**Background**

We build press lines for sheet-metal shops. On many of them a worker still lifts oily, shaped steel blanks off a belt conveyor and lays them in the die. We need a two-axis blank feeder with two-cup vacuum gripper tooling, about 12 a year, each set up for its own line. It is a middle-priced product.

**Goals**

- Payload 3 kg, with 1,200 mm of stroke along the line and 400 mm vertically.
- 1.6 m/s along the line, 1 m/s vertically, and at least 10 blanks a minute.
- Blanks land within 0.5 mm of their place.
- The setter can space the cups from 150 to 500 mm and tilt each by 10 degrees. Height errors of 20 mm in the stack-up do no harm.
- The tooling comes off for a die change and returns to the same height and angle without measuring.
- An emergency stop leaves the blank gripped. Without power, the vertical axis must not come down.

**Constraints**

- Blanks lie 1,000 mm over the floor, on the conveyor and in the die. Their centre line runs 515 mm from the line's fence, and the conveyor's frame reaches 300 mm to each side of it.
- The feeder stands in the fence line. The cabinet's plugs and the stop button are reached from the aisle.
- At most 2.3 m long, 3.2 m high in any position, and 350 kg.
- 400 V three-phase, 2.3 kW of motor rating, and air at 6 bar through an 8 mm hose. The control cabinet stands apart.
- Indoors, two shifts, with oil mist and metal dust.
- The maker has machining, sheet-metal, welding, painting and assembly shops. Its suppliers cast, forge, extrude, mould plastics and rubber, grind, heat-treat and coat, and sell automation parts.

The designer's answer:

## What one blank asks of the axes

I allow 4 m/s² along the line and 5 m/s² vertically. A 1,200 mm move takes 1.2/1.6 + 1.6/4 = 1.15 s, and a 300 mm lift takes 0.3 + 0.2 = 0.5 s. Two moves, four lifts and 1 s for gripping and release make 5.3 s, or 11 blanks a minute.

At the lift's acceleration the blank weighs 3 × 14.8 = 44 N. An 80 mm cup at 0.6 bar of vacuum holds 5,027 mm² × 0.06 = 302 N in theory, so two cups leave room for oil and leaks.

The hardest load is a runaway into an end stop at full speed with the motor still driving. It sizes the frame and the absorbers.

## A bridge in the fence line

| Choice | Taken | Rejected, and why |
|---|---|---|
| Layout | Beam on two columns, ram hanging 515 mm in front | Swing arm: at 600 mm it turns the blank by 180°, at 1,200 mm by 60°, so it needs a wrist too |
| Beam | Box 200 × 200 × 5 | IPE 200: its torsion constant is about 500 times smaller |
| Travel drive | Toothed belt | 20 mm ball screw, 1.4 m long: whirls near 1,300 rpm, and needs 4,800 at 20 mm lead |
| Lift drive | Ball screw | Belt: if it breaks, a motor brake holds nothing. Air cylinder: stops only at its ends |
| Ram | Bolted aluminium, 11 kg without its foot | Steel tube 180 × 160 × 5: 22 kg |

The overhang twists the beam with about 270 N m. With the carriage midway, 135,000 × 585 / (80,000 × 3.7×10⁷) = 0.00003 rad, or 0.014 mm at the ram. The columns bend more: 135,000 × 1,735 / (210,000 × 7.5×10⁶) = 0.00015 rad, or another 0.08 mm.

The columns stand 1,170 mm apart, so the carriage's middle passes them by only 15 mm. The feet end 345 mm from the blanks' centre line, clear of the conveyor.

## Travel: a belt that returns through the beam

The 1.5 kW servo gives 4.8 N m. Through a 10:1 gearbox and a 32-tooth pulley of 50.9 mm radius, the force is 4.8 × 10 × 0.9 / 0.0509 = 848 N. The moving mass, with rotating parts, is about 94 kg (estimate) and needs 376 N. At peak the gearbox gives 125 N m, against 152 allowed.

The pulley runs between two 6008 bearings, so the gearbox carries torque and no belt pull. The upper run passes over the beam and the lower run inside it. The carriage rides on two size 25 rails with four blocks.

A runaway brings 120 J of motion and 2,459 N × 0.05 m = 123 J from the motor. Each absorber takes 310 J.

The idler's cheeks leave a 20.6 mm slot beside the pulley, about 2 m up, where a hand reaches. A 112 mm steel disc on the axle, inside each cheek, shuts the slot off from the pulley. About 5 mm stay open between the disc and the pulley guard, for tensioning the belt.

## Lift: a ram that stays up

A 750 W servo drives a 20 × 20 screw directly: 2.4 × 0.9 × 2π / 0.020 = 678 N rated and 1,966 N peak. Ram, tooling and blank weigh about 36 kg (estimate). Lifting and accelerating them with the rotor takes about 700 N for 0.2 s.

Standing still needs 36 × 9.81 × 0.020 / 2π = 1.1 N m, and the motor's spring-set brake holds 4 N m. For work on the drive, a 12 mm pin locks the ram at two heights.

An M20 absorber with 15 mm of stroke takes 73 J and would see 70 J. The 3 J left would allow about 4 kg more tooling, and an error in the estimated 36 kg could use that up. So each end has an M25 absorber with 25 mm of stroke, which takes 136 J. A runaway brings it 35 J of motion and 2,319 N × 0.025 m = 58 J from the motor and the weight, 93 J in all. The screw stands 80 mm off the lift plate, which leaves room for the absorber beside the motor bell.

The ram is a 15 mm rail plate and a 12 mm front plate on a foot block, closed by a folded 2 mm shell. An extrusion die would serve about 10 m of profile a year. Two size 20 rails sit on the ram, and their four blocks on the carriage.

## Tooling that finds its place again

A 65 mm post hangs in a split clamp under the ram's bracket. An index pin enters one of twelve holes in it, at three heights and four angles. The whole tool leaves with the post and comes back to the same hole.

The cups hang from two arms on a 40 mm cross tube. With the arms set 37° down, the cups lie 30 mm from the ram's axis along the line, so they load its guides little. The cross clamps slide to 353 mm left and 313 mm right. Each stem stands 38 mm inward, which gives 353 + 313 − 76 = 590 mm of spacing at most. Ball swivels tilt 15°.

Each stem yields 30 mm against a spring of 0.64 N/mm, from 9 to 28 N. Each cup has its own ejector, so a leak under one doesn't empty the other.

## Twelve a year: no tools, few set-ups

| Pieces | Material | Process, and what it asks |
|---|---|---|
| Columns, beam, their plates | S235 | Sawn and laser-cut, welded; rail seats milled after stress relief |
| Guard, cover, tray, panel, angles | DC01, 1.5 to 3 mm | Laser and bend; inside radius one thickness |
| Carriage, drive housings, ram plates, air manifold, stem housings | 6061-T6 | Milled; bearing cap turned; cheeks laser-cut, then milled on their seats; ram cap and switch plate laser-cut |
| Ram shell | 5052-H32 | Laser and bend; this alloy folds at a 2 mm radius |
| Bracket under the ram | S235 | Welded; dowel seats cut afterwards |
| Clamps, tee, post, cross tube | 6061-T6 | Milled, turned or sawn; anodised |
| Side arms, swivel caps | 7075-T6 | Turned and milled |
| Ball studs; stem rods | 42CrMo4; stainless 303 | Turned |
| Idler axle, spacers | 11SMnPb30 | Turned |
| Lift cams; idler discs; sensor flag | S235; DC01; stainless 304 | Laser-cut |
| Stem springs | Spring steel | Coiled |

Dowelled joints use a round hole and a slot that points at it, so the distance between two dowels needs no tight tolerance.

Motors, gearbox, belt, pulleys, rails, screw, bearings, absorbers, ejectors, cups and fittings are bought.

## Leads, air and the stop circuit

The cabinet's leads plug in at a socket panel on the beam's aisle side. From there, the carriage's leads run through a round, slit energy chain, and the ram's go on through a second one. Both chains have a bend radius of 100 mm, and leads are laid in with their plugs on. Only one bus cable and one 8 mm air hose go on to the ram. An IO block there serves both ejectors.

The stop button sits on the near column's aisle side. The safety relay stops both drives, cuts their torque and sets the brake. Vacuum stays on.

## Building it and getting at it

1. Weld and machine the frame, anchor it, and fit rails and travel drive.
2. Draw the belt through the beam and clamp its ends in full view. Set the carriage down over the clamps, then tension the belt.
3. Build ram, lift plate and screw on the bench. Run them from end to end and tighten the ball nut last.
4. Hang this unit on the carriage's cheeks with ten M8 screws.
5. Add bracket, ejectors and tooling, then lay leads and hoses.

## Check against the brief

| Target | Verdict |
|---|---|
| 3 kg | 302 N a cup in theory against 44 N needed; grip on oily sheet, and with the blank off centre, to be tested |
| 1,200 × 400 mm | Met; switches trip 5 mm beyond |
| 1.6 and 1 m/s | Met at 3,000 rpm |
| 10 blanks a minute | 11 by calculation; to be tested |
| 0.5 mm in the die | To be tested |
| Cups 150 to 500 mm apart, 10° | Met: up to 590 mm, and at 150 mm the sensor flag still clears the other stem by 46 mm; 15° |
| 20 mm height error | Met: 30 mm |
| Tooling returns | Met by the index pin: its drawn play is 0.09 mm in height and 0.09 / 32.5 = 0.0028 rad, or 0.16°, in angle; its scatter is to be measured |
| Blank held at a stop, no drop | Brake 4 against 1.1 N m; circuit to be tested |
| Blanks at 1,000 mm | Met: the lips travel from 958 to 1,358 mm |
| Conveyor 300 mm | Met: 345 mm |
| Length 2.3 m | Met: 2.03 m, or 2.23 m at an end stop with the cross tube turned along the line |
| Height 3.2 m | Met: 2.84 m with the upper absorber pressed in |
| 350 kg | About 300 kg (estimate), without the guard along the beam; open until the guard's weight is known |
| 2.3 kW | Met: 2.25 kW |
| 400 V, air at 6 bar, 8 mm hose | Met by drives, ejectors and the panel's air union |
| In the fence line, reached from the aisle | Met: the ram's axis is 515 mm from the columns' middle; socket panel and stop button are on the aisle side |
| Oil mist, metal dust | To be tested |
| Two shifts | Not shown: the life of guides, screw, belt and bearings has to be worked out from their makers' load ratings before release |
| Middle price | Not costed |

Trade-offs that I accept, except where I name a change:

- The travel axis has no holding brake.
- If the air fails, a non-return valve in each ejector keeps the vacuum in its cup; one in the hose would block the blow-off. How long it holds on oily sheet has to be tested. After that time the blank can fall; the fence is the protection, but not for someone who goes in after a stop. I don't accept that hazard, and it stays open: the line's gate needs a lock that holds until the blank is laid down, or the blank needs a support before anyone goes in. We have to settle with the buyer which it is.
- A large change of the cups' setting needs new hoses cut.
- The carriage, its energy chain and the belt's upper run pass about 2 m up, within reach from the aisle. They need a fixed guard along the beam, above the socket panel, and this need is missed. The guard's height, weight and fixing have to be worked out, and how it keeps a hand out from below and at its ends, where the leads, the chain and the travel motor are in the way.
- The shell's tap holes in the ram's front plate end 1.1 mm short of a slot, so their depth must be watched.

The model that follows doesn't yet have the guard along the beam. It keeps people from harm, so please don't release the feeder for building until it is in, and until the protection from a falling blank is settled too.

design.py (build123d, millimetres) builds the pieces and their assembly, and ends with product, the parts list, where each made piece names the folder of its shop programs. Part 1 of 5:

FILE: design.py
"""Two-axis blank feeder: portal frame, belt-driven carriage, ball-screw ram and two-cup vacuum tooling."""

import math
from functools import cache

from build123d import *


# x runs along the cross tube, y along the travel; the origin lies on the floor under the post.
TUBE_Z = 1240  # cross tube over the floor

# Cross tube and tee clamp
TUBE_D, TUBE_WALL, TUBE_L, TUBE_X = 40, 3, 700, -20
CLAMP_PLAY, SPLIT = 0.2, 2  # a clamp's bore over its tube, and the gap that its screws close
TEE, TEE_R, TEE_SCREWS = 82, 11, 60
TEE_LEVELS = (24, 34, 40)  # side faces, barrel and ears, from the split
TEE_WAIST, TEE_BLEND = 38, 25  # the barrel shows between two bands, and runs out into the side faces

# Post and flange clamp
POST_D, POST_L, POST_BORE, POST_BORE_L = 65, 198, 45, 180
POST_CONE, POST_CONE_L = 20, 8  # degrees and length of the lead-in at its top
TENON_W, TENON_T, TENON_L, TENON_SCREWS = 40, 28, 19, 22  # the post's end, bolted into the back of the tee
POST_SET, INDEX_ANGLES = 20, 4  # the post has index holes at three heights, this far apart, and at four angles
FLANGE_X, FLANGE_Y, FLANGE_T, FLANGE_R = 100, 108, 23, 13
FLANGE_SCREWS, FLANGE_DOWELS = (74, 82), 88
BARREL_D, CLAMP_H, CAP_GAP_Z, LUG_X = 88, 103, 1, 15
INDEX_BOSS_H = 59  # the rear lug is solid down to here, for the plunger
PINCH_Y, PINCH_Z, PINCH_SEAT, INDEX_Z = 43, -78, 17, -43
INDEX_PLUNGER = (16, 28, 19, 8, 8, 22)  # thread, its length, hexagon, pin, travel, knob

# Cross clamps, side arms and ball swivels
CLAMP_X = {"left": -280, "right": 213}
ARM_SLOPE, ARM_OFFSET, ARM_BALL, ARM_SET = 37, 50, 213, 25
RING_D, RING_W, RIB_D, RIB_W = 52, 34, 56, 16
SLEEVE_L, EAR_L, EAR_W = 40, 26, 18
RING_SCREW_Z, SLEEVE_SCREW_Z, EAR_RIM = -32, 70, 8
SIDE_ARM_D, SIDE_ARM_L, SIDE_ARM_BORE, SIDE_ARM_BORE_L = 25, 260, 20, 200
JAW_W, JAW_L, JAW_T, JAW_SCREWS = 36, 54, 10, 36
BALL_D, BALL_PLAY, BALL_MOUTH, BALL_NECK, BALL_OUT = 24, 0.1, 17, 10, 16
STUD_D, STUD_PRESS, STUD_L, STUD_PIN, STUD_PIN_IN = 12, 0.03, 11, (3, 16), 5  # the ball's spigot is pressed in and pinned

# Sprung stems and cups
HOUSING_D, HOUSING_L, BOSS_OUT, BOSS_W, BOSS_H, BOSS_Z = 32, 92, 22, 18, 24, 32
ROD_D, ROD_OUT, ROD_HEX, ROD_HEX_H = 20, 57, 22, 7
ROD_TOP_D, ROD_STOP_D, ROD_BORE, ROD_IN, ROD_NUTS = 14, 17, 8, 26, 18
GUIDE_PIN, GUIDE_PIN_Z, KEYWAY_W, KEYWAY_FLOOR = (4, 8), 20, 4.06, 7.5  # a grooved pin, its plain end in a keyway, keeps the rod from turning
STEM_STROKE, CHAMBER_D, CHAMBER_L, BUSH_L = 30, 21, 74, 15
SPRING_D, SPRING_WIRE, SPRING_COILS, SPRING_FREE = 20, 1.3, 7, 62
SPRING_L = CHAMBER_L - ROD_IN
CUP_D, CUP_H, CUP_TOP, CUP_FOLD, CUP_WAIST, INSERT_H = 80, 38, 44, 60, 50, 15
FLAG_L, FLAG_W, FLAG_T, FLAG_EYE = 90, 10, 1.5, 28
FLAG_SEAT_D, FLAG_SEAT_FLAT, FLAG_SEAT_H = 20, 8.5, 1.3  # a spigot with a flat clocks the flag on the rod
G18, G14, G38 = (9.73, 0.907), (13.16, 1.337), (16.66, 1.337)  # ISO 228 pipe threads: diameter, pitch
PORT_L, PORT_CORE_L = 8, 12  # a G1/8 port's thread and tap drill
CUP_THREAD_L = 8.5  # in the cup's G3/8 port, 10 deep

# Orange bracket
PAD_Z = TUBE_Z + 248
PAD_X, PAD_Y, PAD_T = 120, (-60, 100), 12
ARM, ARM_WALL, ARM_R, ARM_Y = 60, 3, 4, (-68, 256)
ARM_Z = PAD_Z + PAD_T + ARM / 2
VENT = (69, 9)
HAND_HOLE, HAND_HOLE_Y = (44, 76), 208  # in the underside, at the vacuum fittings
ADAPTER_T = 10
ADAPTER_PIN_DEEP = 6.5  # blind, so that no dowel can drop into the die
UPRIGHT_T, UPRIGHT_X, UPRIGHT_Z, UPRIGHT_STEP = 6, (-90, 30), (-60, 24), -5
INLET, SPARE_HOLE = (-65, -30), (-65, 1)  # x, z from the arm's axis
MANIFOLD_X, MANIFOLD_Z, MANIFOLD_T, MANIFOLD_STEP = (-87, 28), (-58, 24), 24, -40
INLET_BOSS = (21, 7)  # reaches through the upright plate, so that a spanner gets at the fitting
MANIFOLD_SCREWS = [(-80, 16), (-80, -51), (-13, -51)]
EJECTOR_PITCH, VACUUM_Z, EJECTOR_SCREW_Z = 24, 2, (-14, 16)
EJECTOR_W, EJECTOR_L, EJECTOR_Z = 22, 70, (-40, 34)

# Ram: a rail plate and a front plate on a foot block, closed by a folded shell
RAM_Z = ARM_Z + ARM / 2 + ADAPTER_T
RAM_X, RAM_Y, RAM_MID = 180, 160, 170
RAM_L, RAM_BACK, RAM_FRONT, SHELL_T, FOOT_GAP = 870, 15, 12, 2, 0.5  # front and shell stand clear of the foot's seat
RAM_BOLTS = (150, 108)
RAM_SCREW_PITCH, RAM_SCREW_Z, RAM_SCREW_COUNT = 120, 510, 6  # along each seam
SLOT_X, SLOT_W, SLOT_DEEP, SLOT_SCREW_Z = 70, 10, 4, 29
SLOT_SINK = SLOT_DEEP + 0.5  # a spot face gives the screw in each slot a whole seat
FRONT_SEAM_DEEP = 9.5  # the shell's threads in the front plate's edge end short of the slot
PORT, PORT_T, PORT_R, PORT_Z, PORT_SCREWS, PORT_HOLES, PORT_HOLE_D = 112, 10, 12, 78, 92, 50, 20
PORT_WINDOW = 72
SIDE_HOLE_D, SIDE_HOLE_Z = 38, 53
SHELL_FOOT_SCREWS, SHELL_FOOT_Z = 46, 13
RAM_FOOT_H, RAM_FOOT_FLOOR, RAM_FOOT_ROOM, FOOT_DOWELS = 38, 20, (112, 76), 100
RAM_FOOT_SCREWS, RAM_FOOT_DOWELS, RAM_FOOT_SINK = 34, 34, 22  # into the rail plate's end
RAM_CAP_T, RAM_CAP_SCREWS, REAR_HOLE_D, IO_X, IO_Z, IO_SCREWS = 3, 72, 25, 10, 260, 126

# Overrun: a limit switch trips just past the stroke, and a shock absorber that takes full speed stands further on
SWITCH_TRIP = 5
TRAVEL_ABSORBER, TRAVEL_OVERRUN = (33, 140, 50, 10, 25, 12), 20  # thread, body, stroke, rod, head and its thickness
LIFT_ABSORBER, LIFT_OVERRUN = (25, 110, 25, 8, 22, 10), 20

# Lift axis: heights are given from the cross tube
LIFT_STROKE = (-50, 350)
LIFT_RAIL_L, LIFT_RAIL_Z, LIFT_GAUGE, RAIL_GROOVE = 820, 450, 112, 1
LIFT_BLOCK_Z, BLOCK_POCKET = (TUBE_Z + 810, TUBE_Z + 1050), 1
PLATE_T, LIFT_PLATE_W, LIFT_PLATE_Z = 20, 220, (TUBE_Z + 685, TUBE_Z + 1315)
LIFT_SLOT_W, LIFT_SLOT_Z = 60, (TUBE_Z + 715, TUBE_Z + 1275)
SCREW_OUT, SCREW_D, SCREW_LEAD, SCREW_L, SCREW_Z = 80, 20, 20, 590, TUBE_Z + 1295
JOURNAL_D, JOURNAL_L, DRIVE_END_D, DRIVE_END_L, TAIL_L = 15, 40, 12, 20, 13
NUT_D, NUT_L, NUT_FLANGE, NUT_FLAT, NUT_FLANGE_T, NUT_PCD = 39, 47, 62, 41, 10, 50  # nut SFE 2020
NUT_Z, NUT_ARM_H, NUT_ARM_W, NUT_FOOT_H, NUT_FOOT_T = 515, 40, 56, 112, 20
NUT_SCREWS, NUT_SEAT, NUT_FLOAT = (40, 90), (72, 128), 1  # the nut floats in its bracket until the screw has lined it up
BLOCK_X, BLOCK_Y, HEAD_T, HEAD_FLOOR, HEAD_SCREWS, HEAD_DOWELS = 125, 90, 30, 10, 44, 74
TAIL_T, TAIL_BASE, TAIL_W, TAIL_SCREWS, TAIL_DOWELS = 20, 30, 44, 72, 40
BEARING_D, BEARING_W, SHOULDER_D, SPACER_L = 32, 9, 27, 12  # 7002 and 6002
CAP_D, CAP_T, CAP_SCREWS, CAP_GAP = 60, 8, 32, 0.3  # the gap under its rim lets the cap press on the bearings
BELL_H, BELL_WINDOW, BELL_PILOT = 90, (32, 52), 4
BELL_SCREWS = 90 / math.sqrt(2)  # the motor's bolt circle of 90
LIFT_ABSORBER_X = 20  # from the lift plate
COVER_T, COVER_LEG, COVER_SCREWS = 1.5, 97, 26
LIFT_SWITCH_X, LIFT_SWITCH_Z, LIFT_SWITCH_PITCH = 26, TUBE_Z + 945, 80  # they see two cams on the ram's front
CAM_X, CAM_L, CAM_T, CAM_SCREW_X, CAM_SCREWS = (2, 34), 50, 12, 9, 30
SWITCH_PLATE_X, SWITCH_PLATE_H, SWITCH_PLATE_T, SWITCH_PLATE_SCREWS = 10, 110, 10, 70  # its left edge
LOCK_PLUNGER, LOCK_X, LOCK_AT = (20, 33, 22, 12, 15, 33), 52, (0, 350)  # pins the ram at these lifts for work on its drive

# Carriage
SADDLE_X, SADDLE_L = (405, 645), 300
SADDLE_TAB_X, SADDLE_TAB_Y = 712, (-80, 0)  # carries the cable chain's end
CHEEK_T, CHEEK_GAUGE, CHEEK_BACK = 15, 195, 625
CHEEK_FOOT_SCREWS, CHEEK_FOOT_DOWELS = (420, 482, 548, 600), (445, 580)
CHEEK_FRONT_SCREWS = tuple(TUBE_Z + z for z in (710, 855, 1000, 1145, 1290))
CHEEK_FRONT_DOWELS = (TUBE_Z + 780, TUBE_Z + 1220)

# Frame and travel axis
BEAM, BEAM_L, BOX_WALL, BOX_R = 200, 1720, 5, 10
BEAM_X, BEAM_Y, BEAM_Z = 515, -200, TUBE_Z + 650
COLUMN_X, COLUMN_Y, COLUMN_SPAN = 150, 100, 1170
LIFTING_HOLE = (37, 60, 35)  # x, depth under the column's top, diameter
BEAM_VENT = (397, -52, 20)  # in the beam's front: y and z from its middle, diameter
FOOT_X, FOOT_Y, FOOT_T, ANCHORS, ANCHOR_D = 340, 300, 20, (280, 240), 22
GUSSET, GUSSET_T, GUSSET_GAUGE = (90, 180), 8, 60
JOINT_X, JOINT_Y, JOINT_BOLTS, JOINT_WINDOW = 170, 220, (110, 164), (110, 80)
COLUMN_CAP_T, BEAM_PAD_T = 15, 20
TAP_ROOM = 22  # holes in the beam over the pads' threads, where drill and tap run out
STROKE = 1200
TRAVEL_RAIL_L, TRAVEL_GAUGE, TRAVEL_BLOCKS = 1660, 140, 200
SEAT_W, SEAT_T, SEAT_SHOULDER = 40, 12, 3
END_T, END_H, END_WINDOW = 12, 305, (44, 124)
BELT_PITCH, BELT_W, PULLEY_TEETH, GEAR_RATIO = 10, 32, 32, 10  # AT10 belt
BELT_LAND, BELT_BACK, BELT_TOOTH = 0.9, 2, (6.8, 5, 2.5)  # tooth: root width, tip width, height
PULLEY_W, PULLEY_FLANGE, PULLEY_OUT, PULLEY_Z = 42, 108, 85, BEAM_Z + 85
FORK_T, FORK_H, FORK_GAP, FORK_PLAY = 15, 150, 71, 1  # the play takes up the weld and the paint
AXLE_D, AXLE_PLAY, AXLE_L, AXLE_FLATS, JACK_GAUGE = 20, 0.02, 144, 16, 120
IDLER_BEARING = (20, 47, 14)  # 6204
IDLER_DISC = (112, 2)  # diameter and thickness; one inside each idler cheek covers its slot
DRIVE_BEARING, DRIVE_ROOM = (40, 68, 15), (116, 48)  # a 6008 on each side of the drive pulley, and the room that it turns in
DRIVE_BEARING_IN, DRIVE_SHOULDER_D, DRIVE_FLOAT = 2, 62, 0.5  # each lies this far in its wall, and floats before a shoulder
DRIVE_NOSE, DRIVE_H, DRIVE_WALL, DRIVE_CHEEK_T = 72, 160, 21, 24
DRIVE_EAR, DRIVE_EAR_T, DRIVE_BOLTS, DRIVE_SCREWS = 30, 20, (40, 188), (120, 138)
GEARBOX_FLANGE, GEARBOX_PILOT, GEARBOX_L, GEARBOX_SHAFT = 120, 110, 135, (25, 55)  # frame size 120
GEARBOX_SCREWS = 130 / math.sqrt(2)  # its bolt circle of 130
GEARBOX_PILOT_L, PILOT_DEEP = 4, 4.5  # the pilot, and its seat in the cheek
BELT_CLAMP_L, BELT_CLAMP_W, BELT_CLAMP_T, BELT_CLAMP_SCREWS = 80, 60, 15, (44, 60)  # one for each end of the belt
ANCHOR_W, ANCHOR_BOSS, ANCHOR_BOSS_Y, ANCHOR_SCREWS = 76, (20, 8), 12, 56  # a boss takes the belt's pull into the saddle
TRAVEL_ABSORBER_X, RING_NUT = -75, (40, 6.5)  # from the beam's middle
TRAVEL_SWITCH_OUT, SWITCH_ANGLE, SWITCH_ANGLE_T, SWITCH_ANGLE_SCREWS = 19, (34, 52, 44), 3, 26  # on the beam's back; reach, height, width
GUARD_W, GUARD_H, GUARD_L, GUARD_FLANGE, GUARD_SCREWS = 68, 140, 135, 24, 40

# Servo motors: flange, length, pilot, screw square, screw, shaft, shaft length
TRAVEL_MOTOR = (100, 170, 95, 115 / math.sqrt(2), 8, 19, 40)
LIFT_MOTOR = (80, 165, 70, BELL_SCREWS, 6, 19, 35)
TRAVEL_TORQUE, LIFT_TORQUE, MOTOR_RPM, OVERLOAD, EFFICIENCY = 4.8, 2.4, 3000, 2.9, 0.9  # N m

# Cable ways
CHAIN_R, CHAIN_END_L, TRAVEL_CHAIN_L, LIFT_CHAIN_L = 100, 45, 1450, 600  # round energy chains
TRAVEL_CHAIN, LIFT_CHAIN = (50, 42, 27, 32), (36, 32, 18, 24)  # end bracket's width, height and bore; the chain's diameter
TRAVEL_CHAIN_AT, LIFT_CHAIN_AT = (668, -655), (-26, 35)  # x, y of the fixed end and of the run on the ram
LIFT_CHAIN_Z, LIFT_CHAIN_RAM_Z = TUBE_Z + 1012, 532  # its end brackets
TRAY_W, TRAY_L, TRAY_T, TRAY_SIDES, TRAY_Y, TRAY_SCREWS = 100, 1180, 2, (80, 35), -90, 270
CHAIN_BRACKET_T, CHAIN_BRACKET_H, CHAIN_BRACKET_SCREWS, CHAIN_BRACKET_HOLES, CHAIN_SCREWS = 3, 70, 44, 17, 24
PANEL, PANEL_T, PANEL_Y, PANEL_Z, PANEL_SCREWS, SOCKET_PITCH = (150, 56, 176), 3, -830, TUBE_Z + 565, 63, 42  # a shelf on the beam's back; reach, height, width
STOP_BOX, STOP_Z, STOP_SCREWS, STOP_GUIDE_Z = 68, 1200, (40, 54), 1500
GUIDE_ROOM, GUIDE_FOOT, GUIDE_X, GUIDE_RISER = (30, 50), 25, (220, 590), (379, 310)  # cable guides on the near cheek
LUG_T, LUG_REACH, LUG_H, LOCK_WASHER_T, CHEEK_EARTH_Z = 1, 12, 12, 1.8, 25  # earth points

# Standard parts
PITCH = {4: 0.7, 5: 0.8, 6: 1, 8: 1.25, 10: 1.5, 12: 1.75, 16: 2}
CLEAR = {4: 4.5, 5: 5.5, 6: 6.6, 8: 9, 10: 11, 12: 13.5, 16: 17.5}
HEAD = {4: 7, 5: 8.5, 6: 10, 8: 13, 10: 16, 12: 18}
SINK = {4: 8, 5: 10, 6: 11, 8: 15, 10: 18}
CORE = {4: 3.3, 5: 4.2, 6: 5, 8: 6.8, 10: 8.5, 12: 10.2, 16: 14, G18[0]: 8.8, G14[0]: 11.8}
LEAD_IN = 0.5
DOWEL_PLAY, DOWEL_RUN, DOWEL_DEEP = 0.02, 2, 11  # the slot for the second dowel of a pair: room across and along, and its depth
RAIL_PITCH = 60
RAIL = {25: dict(w=23, h=22, waist=16.6, hole=7, head=11, sink=9, top=40, gap=5.5, block=(84, 48), steel=58, holes=(35, 35), thread=6, deep=8),
        20: dict(w=20, h=17.5, waist=14.6, hole=6, head=9.5, sink=8.5, top=30, gap=4.6, block=(77.5, 44), steel=50.5, holes=(36, 32), thread=5, deep=6)}

# Sizes that follow from those above
BEAM_TOP = BEAM_Z + BEAM / 2
COLUMN_TOP = BEAM_Z - BEAM / 2 - BEAM_PAD_T - COLUMN_CAP_T
COLUMNS = (BEAM_Y - COLUMN_SPAN / 2, BEAM_Y + COLUMN_SPAN / 2)
TRAVEL = tuple(BEAM_Y + s * (STROKE / 2 + TRAVEL_OVERRUN) - RAM_MID for s in (-1, 1))
TRAVEL_SWITCH_Y = (STROKE + SADDLE_L) / 2 + SWITCH_TRIP
LIFT = (LIFT_STROKE[0] - LIFT_OVERRUN, LIFT_STROKE[1] + LIFT_OVERRUN)
SADDLE_Z = BEAM_TOP + SEAT_T + RAIL[25]["top"]
DECK_Z = SADDLE_Z + PLATE_T
PULLEY_R = PULLEY_TEETH * BELT_PITCH / (2 * math.pi)
PULLEY_SPAN = BEAM_L + 2 * PULLEY_OUT
BELT_TOP = PULLEY_Z + PULLEY_R - BELT_LAND + BELT_BACK
ANCHOR_T = round(SADDLE_Z - BELT_TOP, 1)
FORK_L = PULLEY_OUT - END_T
LIFT_RAIL_X = RAM_X / 2 - RAIL_GROOVE
LIFT_PLATE_X = LIFT_RAIL_X + RAIL[20]["top"] - BLOCK_POCKET
CHEEK_X = LIFT_PLATE_X + PLATE_T
SCREW_X = CHEEK_X + SCREW_OUT
RAM_SEAT_T = RAM_BACK - RAIL_GROOVE
HEAD_Z, TAIL_Z = SCREW_Z - HEAD_FLOOR, SCREW_Z - SCREW_L - TAIL_T
BELL_Z = HEAD_Z + HEAD_T
STEM_OUT = BOSS_OUT + BALL_OUT
ROD_L = ROD_OUT + HOUSING_L + ROD_NUTS
TRAY_Z = DECK_Z - 2 * CHAIN_R - TRAY_T
TRAVEL_FORCE = math.floor(1000 * TRAVEL_TORQUE * GEAR_RATIO * EFFICIENCY / PULLEY_R)
LIFT_FORCE = math.floor(1000 * LIFT_TORQUE * EFFICIENCY * math.tau / SCREW_LEAD)
CHAIN_AXIS_Z = TRAY_Z + TRAY_T + TRAVEL_CHAIN[1] / 2
CLAMP_IN = (TEE + RING_W) / 2  # a cross clamp slides from the tee to the tube's end
CLAMP_SET = {"left": (TUBE_X - (TUBE_L - RING_W) / 2 - CLAMP_X["left"], -CLAMP_IN - CLAMP_X["left"]),
             "right": (CLAMP_IN - CLAMP_X["right"], TUBE_X + (TUBE_L - RING_W) / 2 - CLAMP_X["right"])}
X, Y, Z = Vector(1, 0, 0), Vector(0, 1, 0), Vector(0, 0, 1)
UP, DOWN = (Align.CENTER, Align.CENTER, Align.MIN), (Align.CENTER, Align.CENTER, Align.MAX)


def at(point, up=Z, ahead=None):
    """A place: the piece's z along up, its x along ahead."""
    up = Vector(up)
    return Location(Plane(Vector(point), x_dir=ahead or (Y if abs(up.X) > 0.9 else X), z_dir=up))


def grid(across, along, x=0, y=0):
    """The four corners of a hole pattern."""
    return [(x + i * across / 2, y + j * along / 2) for i in (-1, 1) for j in (-1, 1)]


def row(count, pitch, middle=0):
    return [middle + (k - (count - 1) / 2) * pitch for k in range(count)]


def level(points, z):
    return [(x, y, z) for x, y in points]


def rail_holes(length, middle=0):
    return row(length // RAIL_PITCH + 1, RAIL_PITCH, middle)


def drill(points, out, d, depth):
    """Holes from the face that looks along out."""
    with Locations(*[at(p, out) for p in points]):
        Cylinder(d / 2, depth, align=DOWN, mode=Mode.SUBTRACT)


def tap(points, out, d, depth, core=None):
    """Blind threads; the tap drill goes three pitches further."""
    drill(points, out, d, depth)
    drill(points, out, CORE[d], core or depth + 3 * (PITCH.get(d) or 1))


def counterbore(points, out, thread, through, sink=None):
    drill(points, out, CLEAR[thread], through)
    drill(points, out, SINK[thread], sink or thread + 0.5)


def seat(points, out, d, depth):
    """Fitting bores, with a lead-in."""
    drill(points, out, d, depth)
    with Locations(*[at(p, out) for p in points]):
        Cone(d / 2, d / 2 + LEAD_IN, LEAD_IN, align=DOWN, mode=Mode.SUBTRACT)


def dowel_slot(x, y, angle, d=6):
    """It points at the pair's round hole, and takes up the scatter of their distance."""
    with BuildSketch() as slot:
        with Locations((x, y)):
            SlotCenterToCenter(DOWEL_RUN, d + DOWEL_PLAY, rotation=angle)
    return slot.sketch


def slotted(outlines, face, out, depth=DOWEL_DEEP):
    """Fitting slots in the face that looks along out, with a lead-in."""
    for outline in outlines:
        extrude(face * outline, amount=depth, dir=-out, mode=Mode.SUBTRACT)
        chamfer(edges(Select.LAST).group_by(Axis(face.origin, out))[-1], LEAD_IN)


def rounded(*corners):
    """An outline through corners (x, y) or (x, y, radius), counter-clockwise."""
    with BuildSketch() as outline:
        Polygon(*[c[:2] for c in corners], align=None)
        for x, y, radius in (c for c in corners if len(c) > 2):
            fillet(outline.vertices().sort_by_distance((x, y, 0))[0], radius)
    return outline.sketch


def panel(width, height, radius, x=0, y=0):
    with BuildSketch() as outline:
        with Locations((x, y)):
            RectangleRounded(width, height, radius)
    return outline.sketch


def section(*points):
    """Half of a turned piece's section, (radius, z), to be revolved about z."""
    with BuildSketch(Plane.XZ) as half:
        Polygon(*points, align=None)
    return half.sketch


def bent(corners, thickness, width):
    """A strip folded at the corners of its middle line (x, z), with an inside radius of one thickness."""
    with BuildPart() as strip:
        with BuildLine(Plane.XZ) as middle:
            FilletPolyline(*corners, radius=1.5 * thickness)
        with BuildSketch(Plane(middle.wire() @ 0, x_dir=Y, z_dir=middle.wire() % 0)):
            Rectangle(width, thickness)
        sweep(path=middle.wire())
    return strip.part


# ---------------------------------------------------------------- Frame

def box_section(width, height, wall=BOX_WALL, radius=BOX_R):
    with BuildSketch() as tube:
        RectangleRounded(width, height, radius)
        RectangleRounded(width - 2 * wall, height - 2 * wall, radius - wall, mode=Mode.SUBTRACT)
    return tube.sketch


COLUMN_L = COLUMN_TOP - FOOT_T
STOP_HOLES = [(COLUMN_X / 2, y, z) for y, z in grid(*STOP_SCREWS, y=STOP_Z - FOOT_T)[::3]]
STOP_GUIDE_HOLE = (COLUMN_X / 2, -GUIDE_FOOT, STOP_GUIDE_Z - FOOT_T)


@cache
def make_far_column():
    x, depth, d = LIFTING_HOLE
    with BuildPart() as column:
        extrude(box_section(COLUMN_X, COLUMN_Y), amount=COLUMN_L)
        drill([(x, -COLUMN_Y / 2, COLUMN_L - depth)], -Y, d, BOX_WALL)
    return column.part


@cache
def make_near_column():
    """Carries the stop box on its back"""
    with BuildPart() as column:
        add(make_far_column())
        drill(STOP_HOLES, X, 4, BOX_WALL)
        drill([STOP_GUIDE_HOLE], X, 5, BOX_WALL)
    return column.part


@cache
def make_foot():
    with BuildPart() as foot:
        extrude(panel(FOOT_X, FOOT_Y, 20), amount=FOOT_T)
        drill(level(grid(*ANCHORS), FOOT_T), Z, ANCHOR_D, FOOT_T)  # M20 anchors
        drill([(0, 0, FOOT_T)], Z, 60, FOOT_T)  # drain
    return foot.part


@cache
def make_gusset():
    (reach, height), land = GUSSET, 15
    with BuildPart() as gusset:
        extrude(rounded((land, 0), (reach, 0), (reach, land), (land, height), (0, height), (0, land)), amount=GUSSET_T)
    return gusset.part


def joint_plate(thickness, hole):
    with BuildPart() as plate:
        extrude(panel(JOINT_X, JOINT_Y, 12), amount=thickness)
        extrude(panel(*JOINT_WINDOW, 20), amount=thickness, mode=Mode.SUBTRACT)
        drill(level(grid(*JOINT_BOLTS), thickness), Z, hole, thickness)
    return plate.part


@cache
def make_column_cap():
    return joint_plate(COLUMN_CAP_T, CLEAR[16])


@cache
def make_beam_pad():
    return joint_plate(BEAM_PAD_T, 16)


TRAY_HOLES = row(5, TRAY_SCREWS)
TRAY_SCREW_Z = TRAY_SIDES[0] - 16
PANEL_HOLES, PANEL_SCREW_Z = row(3, PANEL_SCREWS), PANEL[1] - 12
SWITCH_ANGLE_Z, SWITCH_ANGLE_SCREW_Z = BEAM_TOP + 12, 10 - SWITCH_ANGLE[1]  # its top, and its screws from there
TRAVEL_SWITCHES = row(2, 2 * TRAVEL_SWITCH_Y, BEAM_Y)
BEAM_EARTH = (PANEL_Y - 1.5 * SOCKET_PITCH, BEAM_Z + 30)
BEAM_BACK_HOLES = [*[(TRAY_Y + y, TRAY_Z + TRAY_SCREW_Z) for y in TRAY_HOLES], *[(PANEL_Y + y, PANEL_Z + PANEL_SCREW_Z) for y in PANEL_HOLES], BEAM_EARTH,
                   *[(y, SWITCH_ANGLE_Z + SWITCH_ANGLE_SCREW_Z) for switch in TRAVEL_SWITCHES for y in row(2, SWITCH_ANGLE_SCREWS, switch)]]


@cache
def make_beam():
    with BuildPart() as beam:
        extrude(Plane.XZ * box_section(BEAM, BEAM), amount=BEAM_L / 2, both=True)
        drill([(-BEAM / 2, *BEAM_VENT[:2])], -X, BEAM_VENT[2], BOX_WALL)
        drill([(BEAM / 2, y - BEAM_Y, z - BEAM_Z) for y, z in BEAM_BACK_HOLES], X, 5, BOX_WALL)
        drill([p for y in row(2, COLUMN_SPAN) for p in level(grid(*JOINT_BOLTS, y=y), -BEAM / 2)], -Z, TAP_ROOM, BOX_WALL)
    return beam.part


@cache
def make_rail_seat():
    """Milled after welding; the rail lies against the shoulder"""
    edge = RAIL[25]["w"] / 2
    with BuildPart() as bar:
        Box(TRAVEL_RAIL_L, SEAT_W, SEAT_T + SEAT_SHOULDER, align=UP)
        with Locations((0, edge, SEAT_T)):
            Box(TRAVEL_RAIL_L, SEAT_W, SEAT_SHOULDER, align=(Align.CENTER, Align.MAX, Align.MIN), mode=Mode.SUBTRACT)
        tap([(x, 0, SEAT_T) for x in rail_holes(TRAVEL_RAIL_L)], Z, 6, 8.5, 10.2)
    return bar.part


GUARD_HOLES = grid(GUARD_SCREWS, GUARD_H + GUARD_FLANGE + 4)
JACK_HOLES = [(s * JACK_GAUGE / 2, 0) for s in (-1, 1)]
ABSORBER_HOLE = (TRAVEL_ABSORBER_X, SADDLE_Z + PLATE_T / 2 - PULLEY_Z)
DRIVE_BACK, DRIVE_FACE = -DRIVE_ROOM[1] / 2 - DRIVE_WALL, DRIVE_ROOM[1] / 2  # of the drive head, from the belt's middle
DRIVE_BOLT_HOLES = grid(*DRIVE_BOLTS, x=DRIVE_BACK + 13 + DRIVE_BOLTS[0] / 2)


@cache
def make_end_plate():
    """Origin at the pulleys' height; both runs of the belt pass the window"""
    low = BEAM_Z - BEAM / 2 - PULLEY_Z - 8
    with BuildPart() as plate:
        extrude(panel(BEAM + 16, END_H + 8, 12, y=low + END_H / 2 + 4), amount=END_T)
        extrude(panel(*END_WINDOW, 6), amount=END_T, mode=Mode.SUBTRACT)
        drill(level(GUARD_HOLES, END_T), Z, 5, END_T)
        drill(level(JACK_HOLES, END_T), Z, 8, END_T)
        drill(level(DRIVE_BOLT_HOLES, END_T), Z, 10, END_T)
        drill(level([ABSORBER_HOLE], END_T), Z, TRAVEL_ABSORBER[0] + 0.5, END_T)
    return plate.part


DRIVE_DOWELS = [(0, y) for y in row(2, DRIVE_SCREWS[1])]
DRIVE_SEAT_L = DRIVE_BEARING_IN + DRIVE_BEARING[2] + DRIVE_FLOAT


def drive_head_outline():
    half, ear = DRIVE_H / 2, DRIVE_EAR_T - FORK_L
    return rounded((-FORK_L, -half - DRIVE_EAR), (ear, -half - DRIVE_EAR), (ear, -half, 5.5), (DRIVE_NOSE, -half, 12),
                   (DRIVE_NOSE, half, 12), (ear, half, 5.5), (ear, half + DRIVE_EAR), (-FORK_L, half + DRIVE_EAR))


def drive_room():
    """Round behind the pulley, and open toward the beam."""
    with BuildSketch() as room:
        with Locations((-FORK_L / 2, 0)):
            SlotCenterToCenter(FORK_L, DRIVE_ROOM[0])
    return room.sketch


@cache
def make_drive_head():
    """Houses the drive pulley and its outer bearing; origin on the pulley's axis, in the belt's middle"""
    with BuildPart() as head:
        extrude(Plane.XY.offset(DRIVE_BACK) * drive_head_outline(), amount=DRIVE_FACE - DRIVE_BACK)
        extrude(Plane.XY.offset(DRIVE_FACE) * drive_room(), amount=-DRIVE_ROOM[1], mode=Mode.SUBTRACT)
        drill([(0, 0, -DRIVE_FACE)], Z, DRIVE_SHOULDER_D, DRIVE_WALL)
        seat([(0, 0, -DRIVE_FACE)], Z, DRIVE_BEARING[1], DRIVE_SEAT_L)
        tap(level(grid(*DRIVE_SCREWS), DRIVE_FACE), Z, 8, 18)
        seat(level(DRIVE_DOWELS, DRIVE_FACE), Z, 6, 11)
        drill([(-FORK_L, y, z) for z, y in DRIVE_BOLT_HOLES], -X, CLEAR[10], DRIVE_EAR_T)
    return head.part


def drive_cheek_outline():
    half, front = DRIVE_H / 2, 1 - FORK_L
    return rounded((front, -half, 3), (DRIVE_NOSE, -half, 12), (DRIVE_NOSE, half, 12), (front, half, 3))


def drive_cheek_slot():
    return dowel_slot(*DRIVE_DOWELS[1], 90)


@cache
def make_drive_cheek():
    """Closes the drive head; the inner bearing's seat and the gearbox's pilot share its axis"""
    top = DRIVE_CHEEK_T
    with BuildPart() as cheek:
        extrude(drive_cheek_outline(), amount=top)
        drill([(0, 0, 0)], -Z, DRIVE_SHOULDER_D, top)
        seat([(0, 0, 0)], -Z, DRIVE_BEARING[1], DRIVE_SEAT_L)
        seat([(0, 0, top)], Z, GEARBOX_PILOT, PILOT_DEEP)
        counterbore(level(grid(GEARBOX_SCREWS, GEARBOX_SCREWS), 0), -Z, 8, top)
        drill(level(grid(*DRIVE_SCREWS), top), Z, CLEAR[8], top)
        seat(level(DRIVE_DOWELS[:1], 0), -Z, 6, 12)
        slotted([drive_cheek_slot()], Plane.XY, -Z)
    return cheek.part


@cache
def make_idler_cheek():
    """Two carry the idler's axle, which slides in the slot"""
    nose, half, slot = 70, FORK_H / 2, AXLE_D / 2 + 0.3
    with BuildPart() as cheek:
        extrude(rounded((-FORK_L, -half), (nose, -half, 12), (nose, -slot, 3), (-28, -slot, 8), (-28, slot, 8), (nose, slot, 3), (nose, half, 12), (-FORK_L, half)), amount=FORK_T)
    return cheek.part


AXLE_SEAT = (FORK_GAP + FORK_PLAY) / 2 + FORK_T  # the flats for the jack nuts begin outside the cheeks


@cache
def make_idler_axle():
    r, end = (AXLE_D - AXLE_PLAY) / 2, AXLE_L / 2
    with BuildPart() as axle:
        revolve(section((0, -end), (r - 1, -end), (r, 1 - end), (r, end - 1), (r - 1, end), (0, end)), Axis.Z)
        with Locations(*[(s * (AXLE_FLATS / 2 + 5), 0, e * (AXLE_SEAT + 15)) for s in (-1, 1) for e in (-1, 1)]):
            Box(10, AXLE_D, 30, mode=Mode.SUBTRACT)
        drill([(r, 0, z) for z, _ in JACK_HOLES], X, CLEAR[8], AXLE_D)
    return axle.part


def sleeve(bore, outside, length):
    r, big = bore / 2, outside / 2
    with BuildPart() as ring:
        revolve(section((r, 0), (big, 0), (big, length), (r + LEAD_IN, length), (r, length - LEAD_IN)), Axis.Z)
    return ring.part


IDLER_SPACER = (AXLE_D + 0.2, 26, PULLEY_W - 2 * IDLER_BEARING[2])  # between the bearings
SIDE_SPACER = (*IDLER_SPACER[:2], (FORK_GAP - FORK_PLAY - PULLEY_W) / 2 - IDLER_DISC[1])  # from a bearing to its disc
SCREW_SPACER = (JOURNAL_D + 0.1, 20, SPACER_L)


@cache
def make_idler_spacer():
    return sleeve(*IDLER_SPACER)


@cache
def make_side_spacer():
    return sleeve(*SIDE_SPACER)


@cache
def make_idler_disc():
    """Keeps a finger in the cheek's slot off the pulley"""
    diameter, thickness = IDLER_DISC
    with BuildPart() as disc:
        Cylinder(diameter / 2, thickness, align=UP)
        drill([(0, 0, thickness)], Z, AXLE_D + 0.2, thickness)
    return disc.part


GUARD_FOLDS = [(-GUARD_H / 2 - GUARD_FLANGE, COVER_T / 2), (-GUARD_H / 2, COVER_T / 2), (-GUARD_H / 2, GUARD_L),
               (GUARD_H / 2, GUARD_L), (GUARD_H / 2, COVER_T / 2), (GUARD_H / 2 + GUARD_FLANGE, COVER_T / 2)]


@cache
def make_pulley_guard():
    with BuildPart() as guard:
        add(bent(GUARD_FOLDS, COVER_T, GUARD_W))
        drill([(x, y, COVER_T) for y, x in GUARD_HOLES], Z, CLEAR[5], COVER_T)
    return guard.part


TRAY_FOLDS = [(TRAY_T / 2, TRAY_SIDES[0]), (TRAY_T / 2, TRAY_T / 2), (TRAY_W, TRAY_T / 2), (TRAY_W, TRAY_SIDES[1])]
TRAY_CHAIN_HOLES = [(TRAVEL_CHAIN_AT[0] - BEAM_X - BEAM / 2, y) for y in row(2, CHAIN_SCREWS, TRAVEL_CHAIN_AT[1] - TRAY_Y)]


@cache
def make_chain_tray():
    with BuildPart() as tray:
        add(bent(TRAY_FOLDS, TRAY_T, TRAY_L))
        drill([(TRAY_T, y, TRAY_SCREW_Z) for y in TRAY_HOLES], X, CLEAR[5], TRAY_T)
        drill(level(TRAY_CHAIN_HOLES, TRAY_T), Z, CLEAR[5], TRAY_T)
    return tray.part


# Sockets on the panel, row by row toward the chain and from the beam outward: place and thread
SOCKET_ROWS = (("earth", "near switch", "travel power"), ("far switch", "lift encoder", "travel encoder"), ("lift power", "lower switch", "upper switch"), ("stop", "bus", "air"))
SOCKETS = {name: (x, y, 25 if "power" in name else 16) for names, y in zip(SOCKET_ROWS, row(4, SOCKET_PITCH)) for name, x in zip(names, row(3, SOCKET_PITCH, PANEL[0] / 2 + 7))}
EARTH_STUD = SOCKETS.pop("earth")[:2]
PANEL_FOLDS = [(PANEL_T / 2, PANEL[1]), (PANEL_T / 2, PANEL_T / 2), (PANEL[0], PANEL_T / 2)]


@cache
def make_socket_panel():
    """The cabinet's leads plug in from below"""
    with BuildPart() as shelf:
        add(bent(PANEL_FOLDS, PANEL_T, PANEL[2]))
        drill([(PANEL_T, y, PANEL_SCREW_Z) for y in PANEL_HOLES], X, CLEAR[5], PANEL_T)
        drill(level([EARTH_STUD], PANEL_T), Z, CLEAR[5], PANEL_T)
        for x, y, d in SOCKETS.values():
            drill([(x, y, PANEL_T)], Z, d + 0.4, PANEL_T)
    return shelf.part


SWITCH_ANGLE_FOLDS = [(SWITCH_ANGLE[0], -SWITCH_ANGLE_T / 2), (SWITCH_ANGLE_T / 2, -SWITCH_ANGLE_T / 2), (SWITCH_ANGLE_T / 2, -SWITCH_ANGLE[1])]


@cache
def make_switch_angle():
    """Holds a travel switch under the saddle's edge"""
    with BuildPart() as angle:
        add(bent(SWITCH_ANGLE_FOLDS, SWITCH_ANGLE_T, SWITCH_ANGLE[2]))
        drill([(TRAVEL_SWITCH_OUT, 0, 0)], Z, 12.4, SWITCH_ANGLE_T)
        drill([(SWITCH_ANGLE_T, y, SWITCH_ANGLE_SCREW_Z) for y in row(2, SWITCH_ANGLE_SCREWS)], X, CLEAR[5], SWITCH_ANGLE_T)
    return angle.part


# ---------------------------------------------------------------- Carriage

TRAVEL_BLOCK_AT = grid(TRAVEL_GAUGE, TRAVEL_BLOCKS, x=BEAM_X)
TRAVEL_BLOCK_HOLES = [p for x, y in TRAVEL_BLOCK_AT for p in grid(*RAIL[25]["holes"], x, y)]
BELT_CLAMP_Y, BELT_CLAMP_HOLES = (SADDLE_L - BELT_CLAMP_L) / 2, grid(*BELT_CLAMP_SCREWS)
ANCHOR_BOSSES = [(BEAM_X, y) for y in row(2, 2 * (BELT_CLAMP_Y + ANCHOR_BOSS_Y))]
ANCHOR_HOLES = [(x, y) for middle, y in ANCHOR_BOSSES for x in row(2, ANCHOR_SCREWS, middle)]
SADDLE_CHAIN_HOLES = [(TRAVEL_CHAIN_AT[0], y) for y in row(2, CHAIN_SCREWS, sum(SADDLE_TAB_Y) / 2)]
CHEEK_Y = row(2, CHEEK_GAUGE)


def saddle_outline():
    (front, back), half, (near, far) = SADDLE_X, SADDLE_L / 2, SADDLE_TAB_Y
    return rounded((front, -half, 10), (back, -half, 10), (back, near, 12), (SADDLE_TAB_X, near, 10), (SADDLE_TAB_X, far, 10), (back, far, 12), (back, half, 10), (front, half, 10))


def saddle_slots():
    return [dowel_slot(CHEEK_FOOT_DOWELS[1], y, 0) for y in CHEEK_Y]


@cache
def make_saddle():
    """A hole and a slot take the two dowels of each cheek."""
    with BuildPart() as saddle:
        extrude(saddle_outline(), amount=PLATE_T)
        counterbore(level(TRAVEL_BLOCK_HOLES, PLATE_T), Z, 6, PLATE_T)
        counterbore(level(ANCHOR_HOLES, PLATE_T), Z, 8, PLATE_T)
        seat(level(ANCHOR_BOSSES, 0), -Z, ANCHOR_BOSS[0], PLATE_T)
        counterbore([(x, y, 0) for x in CHEEK_FOOT_SCREWS for y in CHEEK_Y], -Z, 8, PLATE_T)
        seat([(CHEEK_FOOT_DOWELS[0], y, PLATE_T) for y in CHEEK_Y], Z, 6, 11)
        slotted(saddle_slots(), Plane.XY.offset(PLATE_T), Z)
        counterbore(level(SADDLE_CHAIN_HOLES, 0), -Z, 5, PLATE_T)
    return saddle.part


def belt_anchor_outline():
    return panel(ANCHOR_W, BELT_CLAMP_L, 5)


def anchor_boss():
    with BuildSketch() as boss:
        with Locations((0, ANCHOR_BOSS_Y)):
            Circle((ANCHOR_BOSS[0] - 0.05) / 2)
    return boss.sketch


@cache
def make_belt_anchor():
    """Clamped on an end of the belt in the open, before the saddle is set down over its boss."""
    with BuildPart() as anchor:
        extrude(belt_anchor_outline(), amount=ANCHOR_T)
        extrude(anchor_boss(), amount=ANCHOR_T + ANCHOR_BOSS[1])
        chamfer(anchor.edges().sort_by(Axis.Z)[-1], LEAD_IN)
        counterbore(level(BELT_CLAMP_HOLES, ANCHOR_T), Z, 6, ANCHOR_T)
        drill([(x, ANCHOR_BOSS_Y, ANCHOR_T) for x in row(2, ANCHOR_SCREWS)], Z, 8, ANCHOR_T)
    return anchor.part


FIXED_CHAIN_X = LIFT_CHAIN_AT[0] + 2 * CHAIN_R + LIFT_CHAIN[1] / 2
CHEEK_BRACKET_HOLES = [(FIXED_CHAIN_X + CHAIN_BRACKET_HOLES, z) for z in row(2, CHAIN_BRACKET_SCREWS, LIFT_CHAIN_Z - DECK_Z)]
GUIDE_HOLES = [*[(x, CHAIN_AXIS_Z + 2 * CHAIN_R - DECK_Z + GUIDE_FOOT) for x in GUIDE_X], (GUIDE_RISER[0] - GUIDE_FOOT, GUIDE_RISER[1])]


def cheek_outline(stock=0):
    """stock stands on the front edge and on the foot until they are milled."""
    low, top, toe, back, front = TAIL_Z - DECK_Z, LIFT_PLATE_Z[1] - DECK_Z, SADDLE_X[0], CHEEK_BACK, CHEEK_X - stock
    return rounded((front, low), (CHEEK_X + 60, low, 20), (toe - 45, 4, 20), (toe, 4), (toe, -stock), (back, -stock), (back, 50, 20), (CHEEK_X + 70, top, 20), (front, top))


def cheek_window():
    return rounded((275, 60, 25), (535, 60, 25), (275, 335, 25))


@cache
def make_cheek():
    """Origin at the height of the saddle's top; two dowels are pressed into each seating edge."""
    mid = CHEEK_T / 2
    with BuildPart() as cheek:
        extrude(cheek_outline(), amount=CHEEK_T)
        extrude(cheek_window(), amount=CHEEK_T, mode=Mode.SUBTRACT)
        drill(level(CHEEK_BRACKET_HOLES, CHEEK_T), Z, 6, CHEEK_T)
        drill(level(GUIDE_HOLES, CHEEK_T), Z, 5, CHEEK_T)
        tap([(CHEEK_BACK, CHEEK_EARTH_Z, mid)], X, 5, 10)  # earth point
        tap([(x, 0, mid) for x in CHEEK_FOOT_SCREWS], -Y, 8, 21)
        tap([(CHEEK_X, z - DECK_Z, mid) for z in CHEEK_FRONT_SCREWS], -X, 8, 18)
        seat([(x, 0, mid) for x in CHEEK_FOOT_DOWELS], -Y, 6, 12)
        seat([(CHEEK_X, z - DECK_Z, mid) for z in CHEEK_FRONT_DOWELS], -X, 6, 12)
    return cheek.part


LIFT_BLOCK_AT = [(y, z) for y in row(2, LIFT_GAUGE) for z in LIFT_BLOCK_Z]
LIFT_BLOCK_HOLES = [p for y, z in LIFT_BLOCK_AT for p in grid(*RAIL[20]["holes"][::-1], y, z)]
HEAD_HOLES, HEAD_PINS = ([(y, HEAD_Z + HEAD_T / 2) for y in row(2, pitch)] for pitch in (HEAD_SCREWS, HEAD_DOWELS))
TAIL_HOLES, TAIL_PINS = ([(y, TAIL_Z + TAIL_T / 2) for y in row(2, pitch)] for pitch in (TAIL_SCREWS, TAIL_DOWELS))
CHEEK_PINS = [(y, z) for y in CHEEK_Y for z in CHEEK_FRONT_DOWELS]
PLATE_PINS = CHEEK_PINS + TAIL_PINS + HEAD_PINS  # in pairs: the first enters a hole of the lift plate, the second a slot
BLOCK_SINK = 8.5  # of the guide blocks' screws
SWITCH_PLATE_HOLES = [(LIFT_PLATE_X + PLATE_T / 2, z) for z in row(2, SWITCH_PLATE_SCREWS)]


def lift_plate_outline():
    low, top = LIFT_PLATE_Z
    return panel(LIFT_PLATE_W, top - low, 6, y=(top - low) / 2)


def lift_plate_slot():
    low, top = LIFT_SLOT_Z
    return panel(LIFT_SLOT_W, top - low, 9, y=(low + top) / 2 - LIFT_PLATE_Z[0])


def lift_plate_dowel_slots():
    return [dowel_slot(y, z - LIFT_PLATE_Z[0], angle) for pins, angle in ((CHEEK_PINS, 90), (TAIL_PINS + HEAD_PINS, 0)) for y, z in pins[1::2]]


def block_pockets():
    r = 5.5
    return [panel(RAIL[20]["block"][1] + 0.1, RAIL[20]["steel"] + 2 * r, r, y, z - LIFT_PLATE_Z[0]) for y, z in LIFT_BLOCK_AT]


@cache
def make_lift_plate():
    """z = 0 faces the ram, and its pockets take the guide blocks; the nut bracket reaches through the slot."""
    def on(points, z):
        return [(x, y - LIFT_PLATE_Z[0], z) for x, y in points]
    with BuildPart() as plate:
        extrude(lift_plate_outline(), amount=PLATE_T)
        extrude(lift_plate_slot(), amount=PLATE_T, mode=Mode.SUBTRACT)
        for pocket in block_pockets():
            extrude(pocket, amount=BLOCK_POCKET, mode=Mode.SUBTRACT)
        counterbore(on(LIFT_BLOCK_HOLES, PLATE_T), Z, 5, PLATE_T, BLOCK_SINK)
        counterbore(on(HEAD_HOLES, 0), -Z, 10, PLATE_T)
        drill(on(TAIL_HOLES, PLATE_T), Z, 8, PLATE_T)
        drill(on([(y, z) for y in CHEEK_Y for z in CHEEK_FRONT_SCREWS], PLATE_T), Z, CLEAR[8], PLATE_T)
        seat(on(PLATE_PINS[::2], PLATE_T), Z, 6, 11)
        slotted(lift_plate_dowel_slots(), Plane.XY.offset(PLATE_T), Z)
        tap(on([(-LIFT_PLATE_W / 2, LIFT_SWITCH_Z + z) for _, z in SWITCH_PLATE_HOLES], PLATE_T / 2), -X, 8, 18)
    return plate.part


def bearing_block_outline():
    back, half = BLOCK_X - SCREW_OUT, BLOCK_Y / 2
    return rounded((-SCREW_OUT, -half), (back, -half, 6), (back, half, 6), (-SCREW_OUT, half))


def tail_block_outline():
    back, half, base, stem = BLOCK_X - SCREW_OUT, BLOCK_Y / 2, TAIL_BASE - SCREW_OUT, TAIL_W / 2
    return rounded((-SCREW_OUT, -half), (base, -half), (base, -stem, 6.5), (back, -stem, 3), (back, stem, 3), (base, stem, 6.5), (base, half), (-SCREW_OUT, half))


def end_block(outline, thickness, dowels):
    """What the blocks at both ends of the ball screw share; origin on the screw's axis."""
    with BuildPart() as block:
        extrude(outline, amount=thickness)
        drill([(LIFT_ABSORBER_X - SCREW_OUT, 0, thickness)], Z, LIFT_ABSORBER[0], thickness)  # M25 x 1.5
        seat([(-SCREW_OUT, y, thickness / 2) for y in row(2, dowels)], -X, 6, 12)
        tap([(BLOCK_X - SCREW_OUT, y, thickness / 2) for y in row(2, COVER_SCREWS)], X, 5, 11)
    return block.part


@cache
def make_bearing_block():
    """Its screws are reached over the ram's top while the ram is pinned low."""
    with BuildPart() as block:
        add(end_block(bearing_block_outline(), HEAD_T, HEAD_DOWELS))
        tap([(-SCREW_OUT, y, HEAD_T / 2) for y in row(2, HEAD_SCREWS)], -X, 10, 23)
        drill([(0, 0, HEAD_T)], Z, SHOULDER_D, HEAD_T)
        seat([(0, 0, HEAD_T)], Z, BEARING_D, HEAD_T - HEAD_FLOOR)
        tap(level(grid(CAP_SCREWS, CAP_SCREWS), HEAD_T), Z, 4, 10)
        counterbore(level(grid(BELL_SCREWS, BELL_SCREWS), 0), -Z, 6, HEAD_T)
    return block.part


@cache
def make_tail_block():
    """Screwed on from behind, since the ram always covers the plate's front here."""
    with BuildPart() as block:
        add(end_block(tail_block_outline(), TAIL_T, TAIL_DOWELS))
        drill([(-SCREW_OUT, y, TAIL_T / 2) for y in row(2, TAIL_SCREWS)], -X, CLEAR[8], TAIL_BASE)
        seat([(0, 0, TAIL_T)], Z, BEARING_D, TAIL_T)  # the floating bearing slides here
    return block.part


LIFT_SWITCHES = row(2, LIFT_SWITCH_PITCH)


@cache
def make_switch_plate():
    """Reaches from the lift plate's edge across the ram's front, with both lift switches and the lock pin."""
    left, right = SWITCH_PLATE_X, CHEEK_X
    with BuildPart() as plate:
        extrude(panel(right - left, SWITCH_PLATE_H, 8, x=(left + right) / 2), amount=SWITCH_PLATE_T)
        drill(level(SWITCH_PLATE_HOLES, SWITCH_PLATE_T), Z, CLEAR[8], SWITCH_PLATE_T)
        drill([(LIFT_SWITCH_X, y, SWITCH_PLATE_T) for y in LIFT_SWITCHES], Z, 12, SWITCH_PLATE_T)  # M12 x 1
        drill([(LOCK_X, 0, SWITCH_PLATE_T)], Z, LOCK_PLUNGER[0], SWITCH_PLATE_T)  # M20 x 1.5
    return plate.part


CAP_SPIGOT = HEAD_T - HEAD_FLOOR - 2 * BEARING_W + CAP_GAP
CAP_FITS = (BEARING_D - 0.04, CAP_D - 0.06)  # spigot and rim


@cache
def make_bearing_cap():
    """Its spigot presses on the outer rings; its rim centres the motor bell."""
    hole, spigot, rim = SHOULDER_D / 2, CAP_FITS[0] / 2, CAP_FITS[1] / 2
    with BuildPart() as cap:
        revolve(section((hole, -CAP_SPIGOT), (spigot - LEAD_IN, -CAP_SPIGOT), (spigot, LEAD_IN - CAP_SPIGOT), (spigot, 0), (rim, 0),
                        (rim, CAP_T - 1), (rim - 1, CAP_T), (hole, CAP_T)), Axis.Z)
        drill(level(grid(CAP_SCREWS, CAP_SCREWS), CAP_T), Z, CLEAR[4], CAP_T)
    return cap.part


@cache
def make_screw_spacer():
    return sleeve(*SCREW_SPACER)


def bell_outline():
    return panel(BLOCK_Y, BLOCK_Y, 6)

def bell_window():
    return panel(*BELL_WINDOW, 8, y=BELL_H / 2 + 4)


@cache
def make_motor_bell():
    with BuildPart() as bell:
        extrude(bell_outline(), amount=BELL_H)
        seat([(0, 0, 0)], -Z, CAP_D, BELL_H)
        seat([(0, 0, BELL_H)], Z, LIFT_MOTOR[2], BELL_PILOT)
        extrude(Plane.YZ * bell_window(), amount=BLOCK_Y / 2, mode=Mode.SUBTRACT)  # way in to the coupling's screws
        for z, out in ((0, -Z), (BELL_H, Z)):
            tap(level(grid(BELL_SCREWS, BELL_SCREWS), z), out, 6, 14)
    return bell.part


COVER_L = BELL_Z + BELL_H - 8 - TAIL_Z  # it also shuts the bell's window
COVER_FOLDS = [(-BLOCK_Y / 2 - 2, COVER_LEG), (-BLOCK_Y / 2 - 2, COVER_T / 2), (BLOCK_Y / 2 + 2, COVER_T / 2), (BLOCK_Y / 2 + 2, COVER_LEG)]
COVER_HOLES = [(x, y) for x in row(2, COVER_SCREWS) for y in (TAIL_T / 2 - COVER_L / 2, HEAD_Z + HEAD_T / 2 - TAIL_Z - COVER_L / 2)]


@cache
def make_screw_cover():
    with BuildPart() as cover:
        add(bent(COVER_FOLDS, COVER_T, COVER_L))
        drill(level(COVER_HOLES, COVER_T), Z, CLEAR[5], COVER_T)
    return cover.part


def chain_bracket_folds(reach):
    return [(CHAIN_BRACKET_HOLES + 12, CHAIN_BRACKET_T / 2), (CHAIN_BRACKET_T / 2, CHAIN_BRACKET_T / 2), (CHAIN_BRACKET_T / 2, reach + LIFT_CHAIN[0] / 2)]


def chain_bracket(reach):
    """An angle whose leg carries an end of the lift chain."""
    with BuildPart() as angle:
        add(bent(chain_bracket_folds(reach), CHAIN_BRACKET_T, CHAIN_BRACKET_H))
        drill([(CHAIN_BRACKET_HOLES, y, CHAIN_BRACKET_T) for y in row(2, CHAIN_BRACKET_SCREWS)], Z, CLEAR[6], CHAIN_BRACKET_T)
        drill([(CHAIN_BRACKET_T, y, reach) for y in row(2, CHAIN_SCREWS)], X, CLEAR[5], CHAIN_BRACKET_T)
    return angle.part


CHEEK_REACH = RAM_MID - (CHEEK_GAUGE + CHEEK_T) / 2 - LIFT_CHAIN_AT[1]
RAM_REACH = RAM_MID - RAM_Y / 2 - LIFT_CHAIN_AT[1]
MOVING_CHAIN_X = LIFT_CHAIN_AT[0] - LIFT_CHAIN[1] / 2


@cache
def make_cheek_chain_bracket():
    return chain_bracket(CHEEK_REACH)


@cache
def make_ram_chain_bracket():
    return chain_bracket(RAM_REACH)


# ---------------------------------------------------------------- Ram

RAM_INSIDE = (SHELL_T - RAM_X / 2, RAM_FRONT - RAM_Y / 2, RAM_Y / 2 - SHELL_T)  # left, front, rear
BACK_MID, FRONT_MID = (RAM_X - RAM_BACK) / 2, (RAM_FRONT - RAM_Y) / 2  # the middles of the two plates' edges
SEAM_Z = row(RAM_SCREW_COUNT, RAM_SCREW_PITCH, RAM_SCREW_Z)
GROOVE_W = RAIL[20]["w"] + 4
GROOVE_Y = [s * (LIFT_GAUGE / 2 + 2) for s in (-1, 1)]  # each rail lies against the inner flank
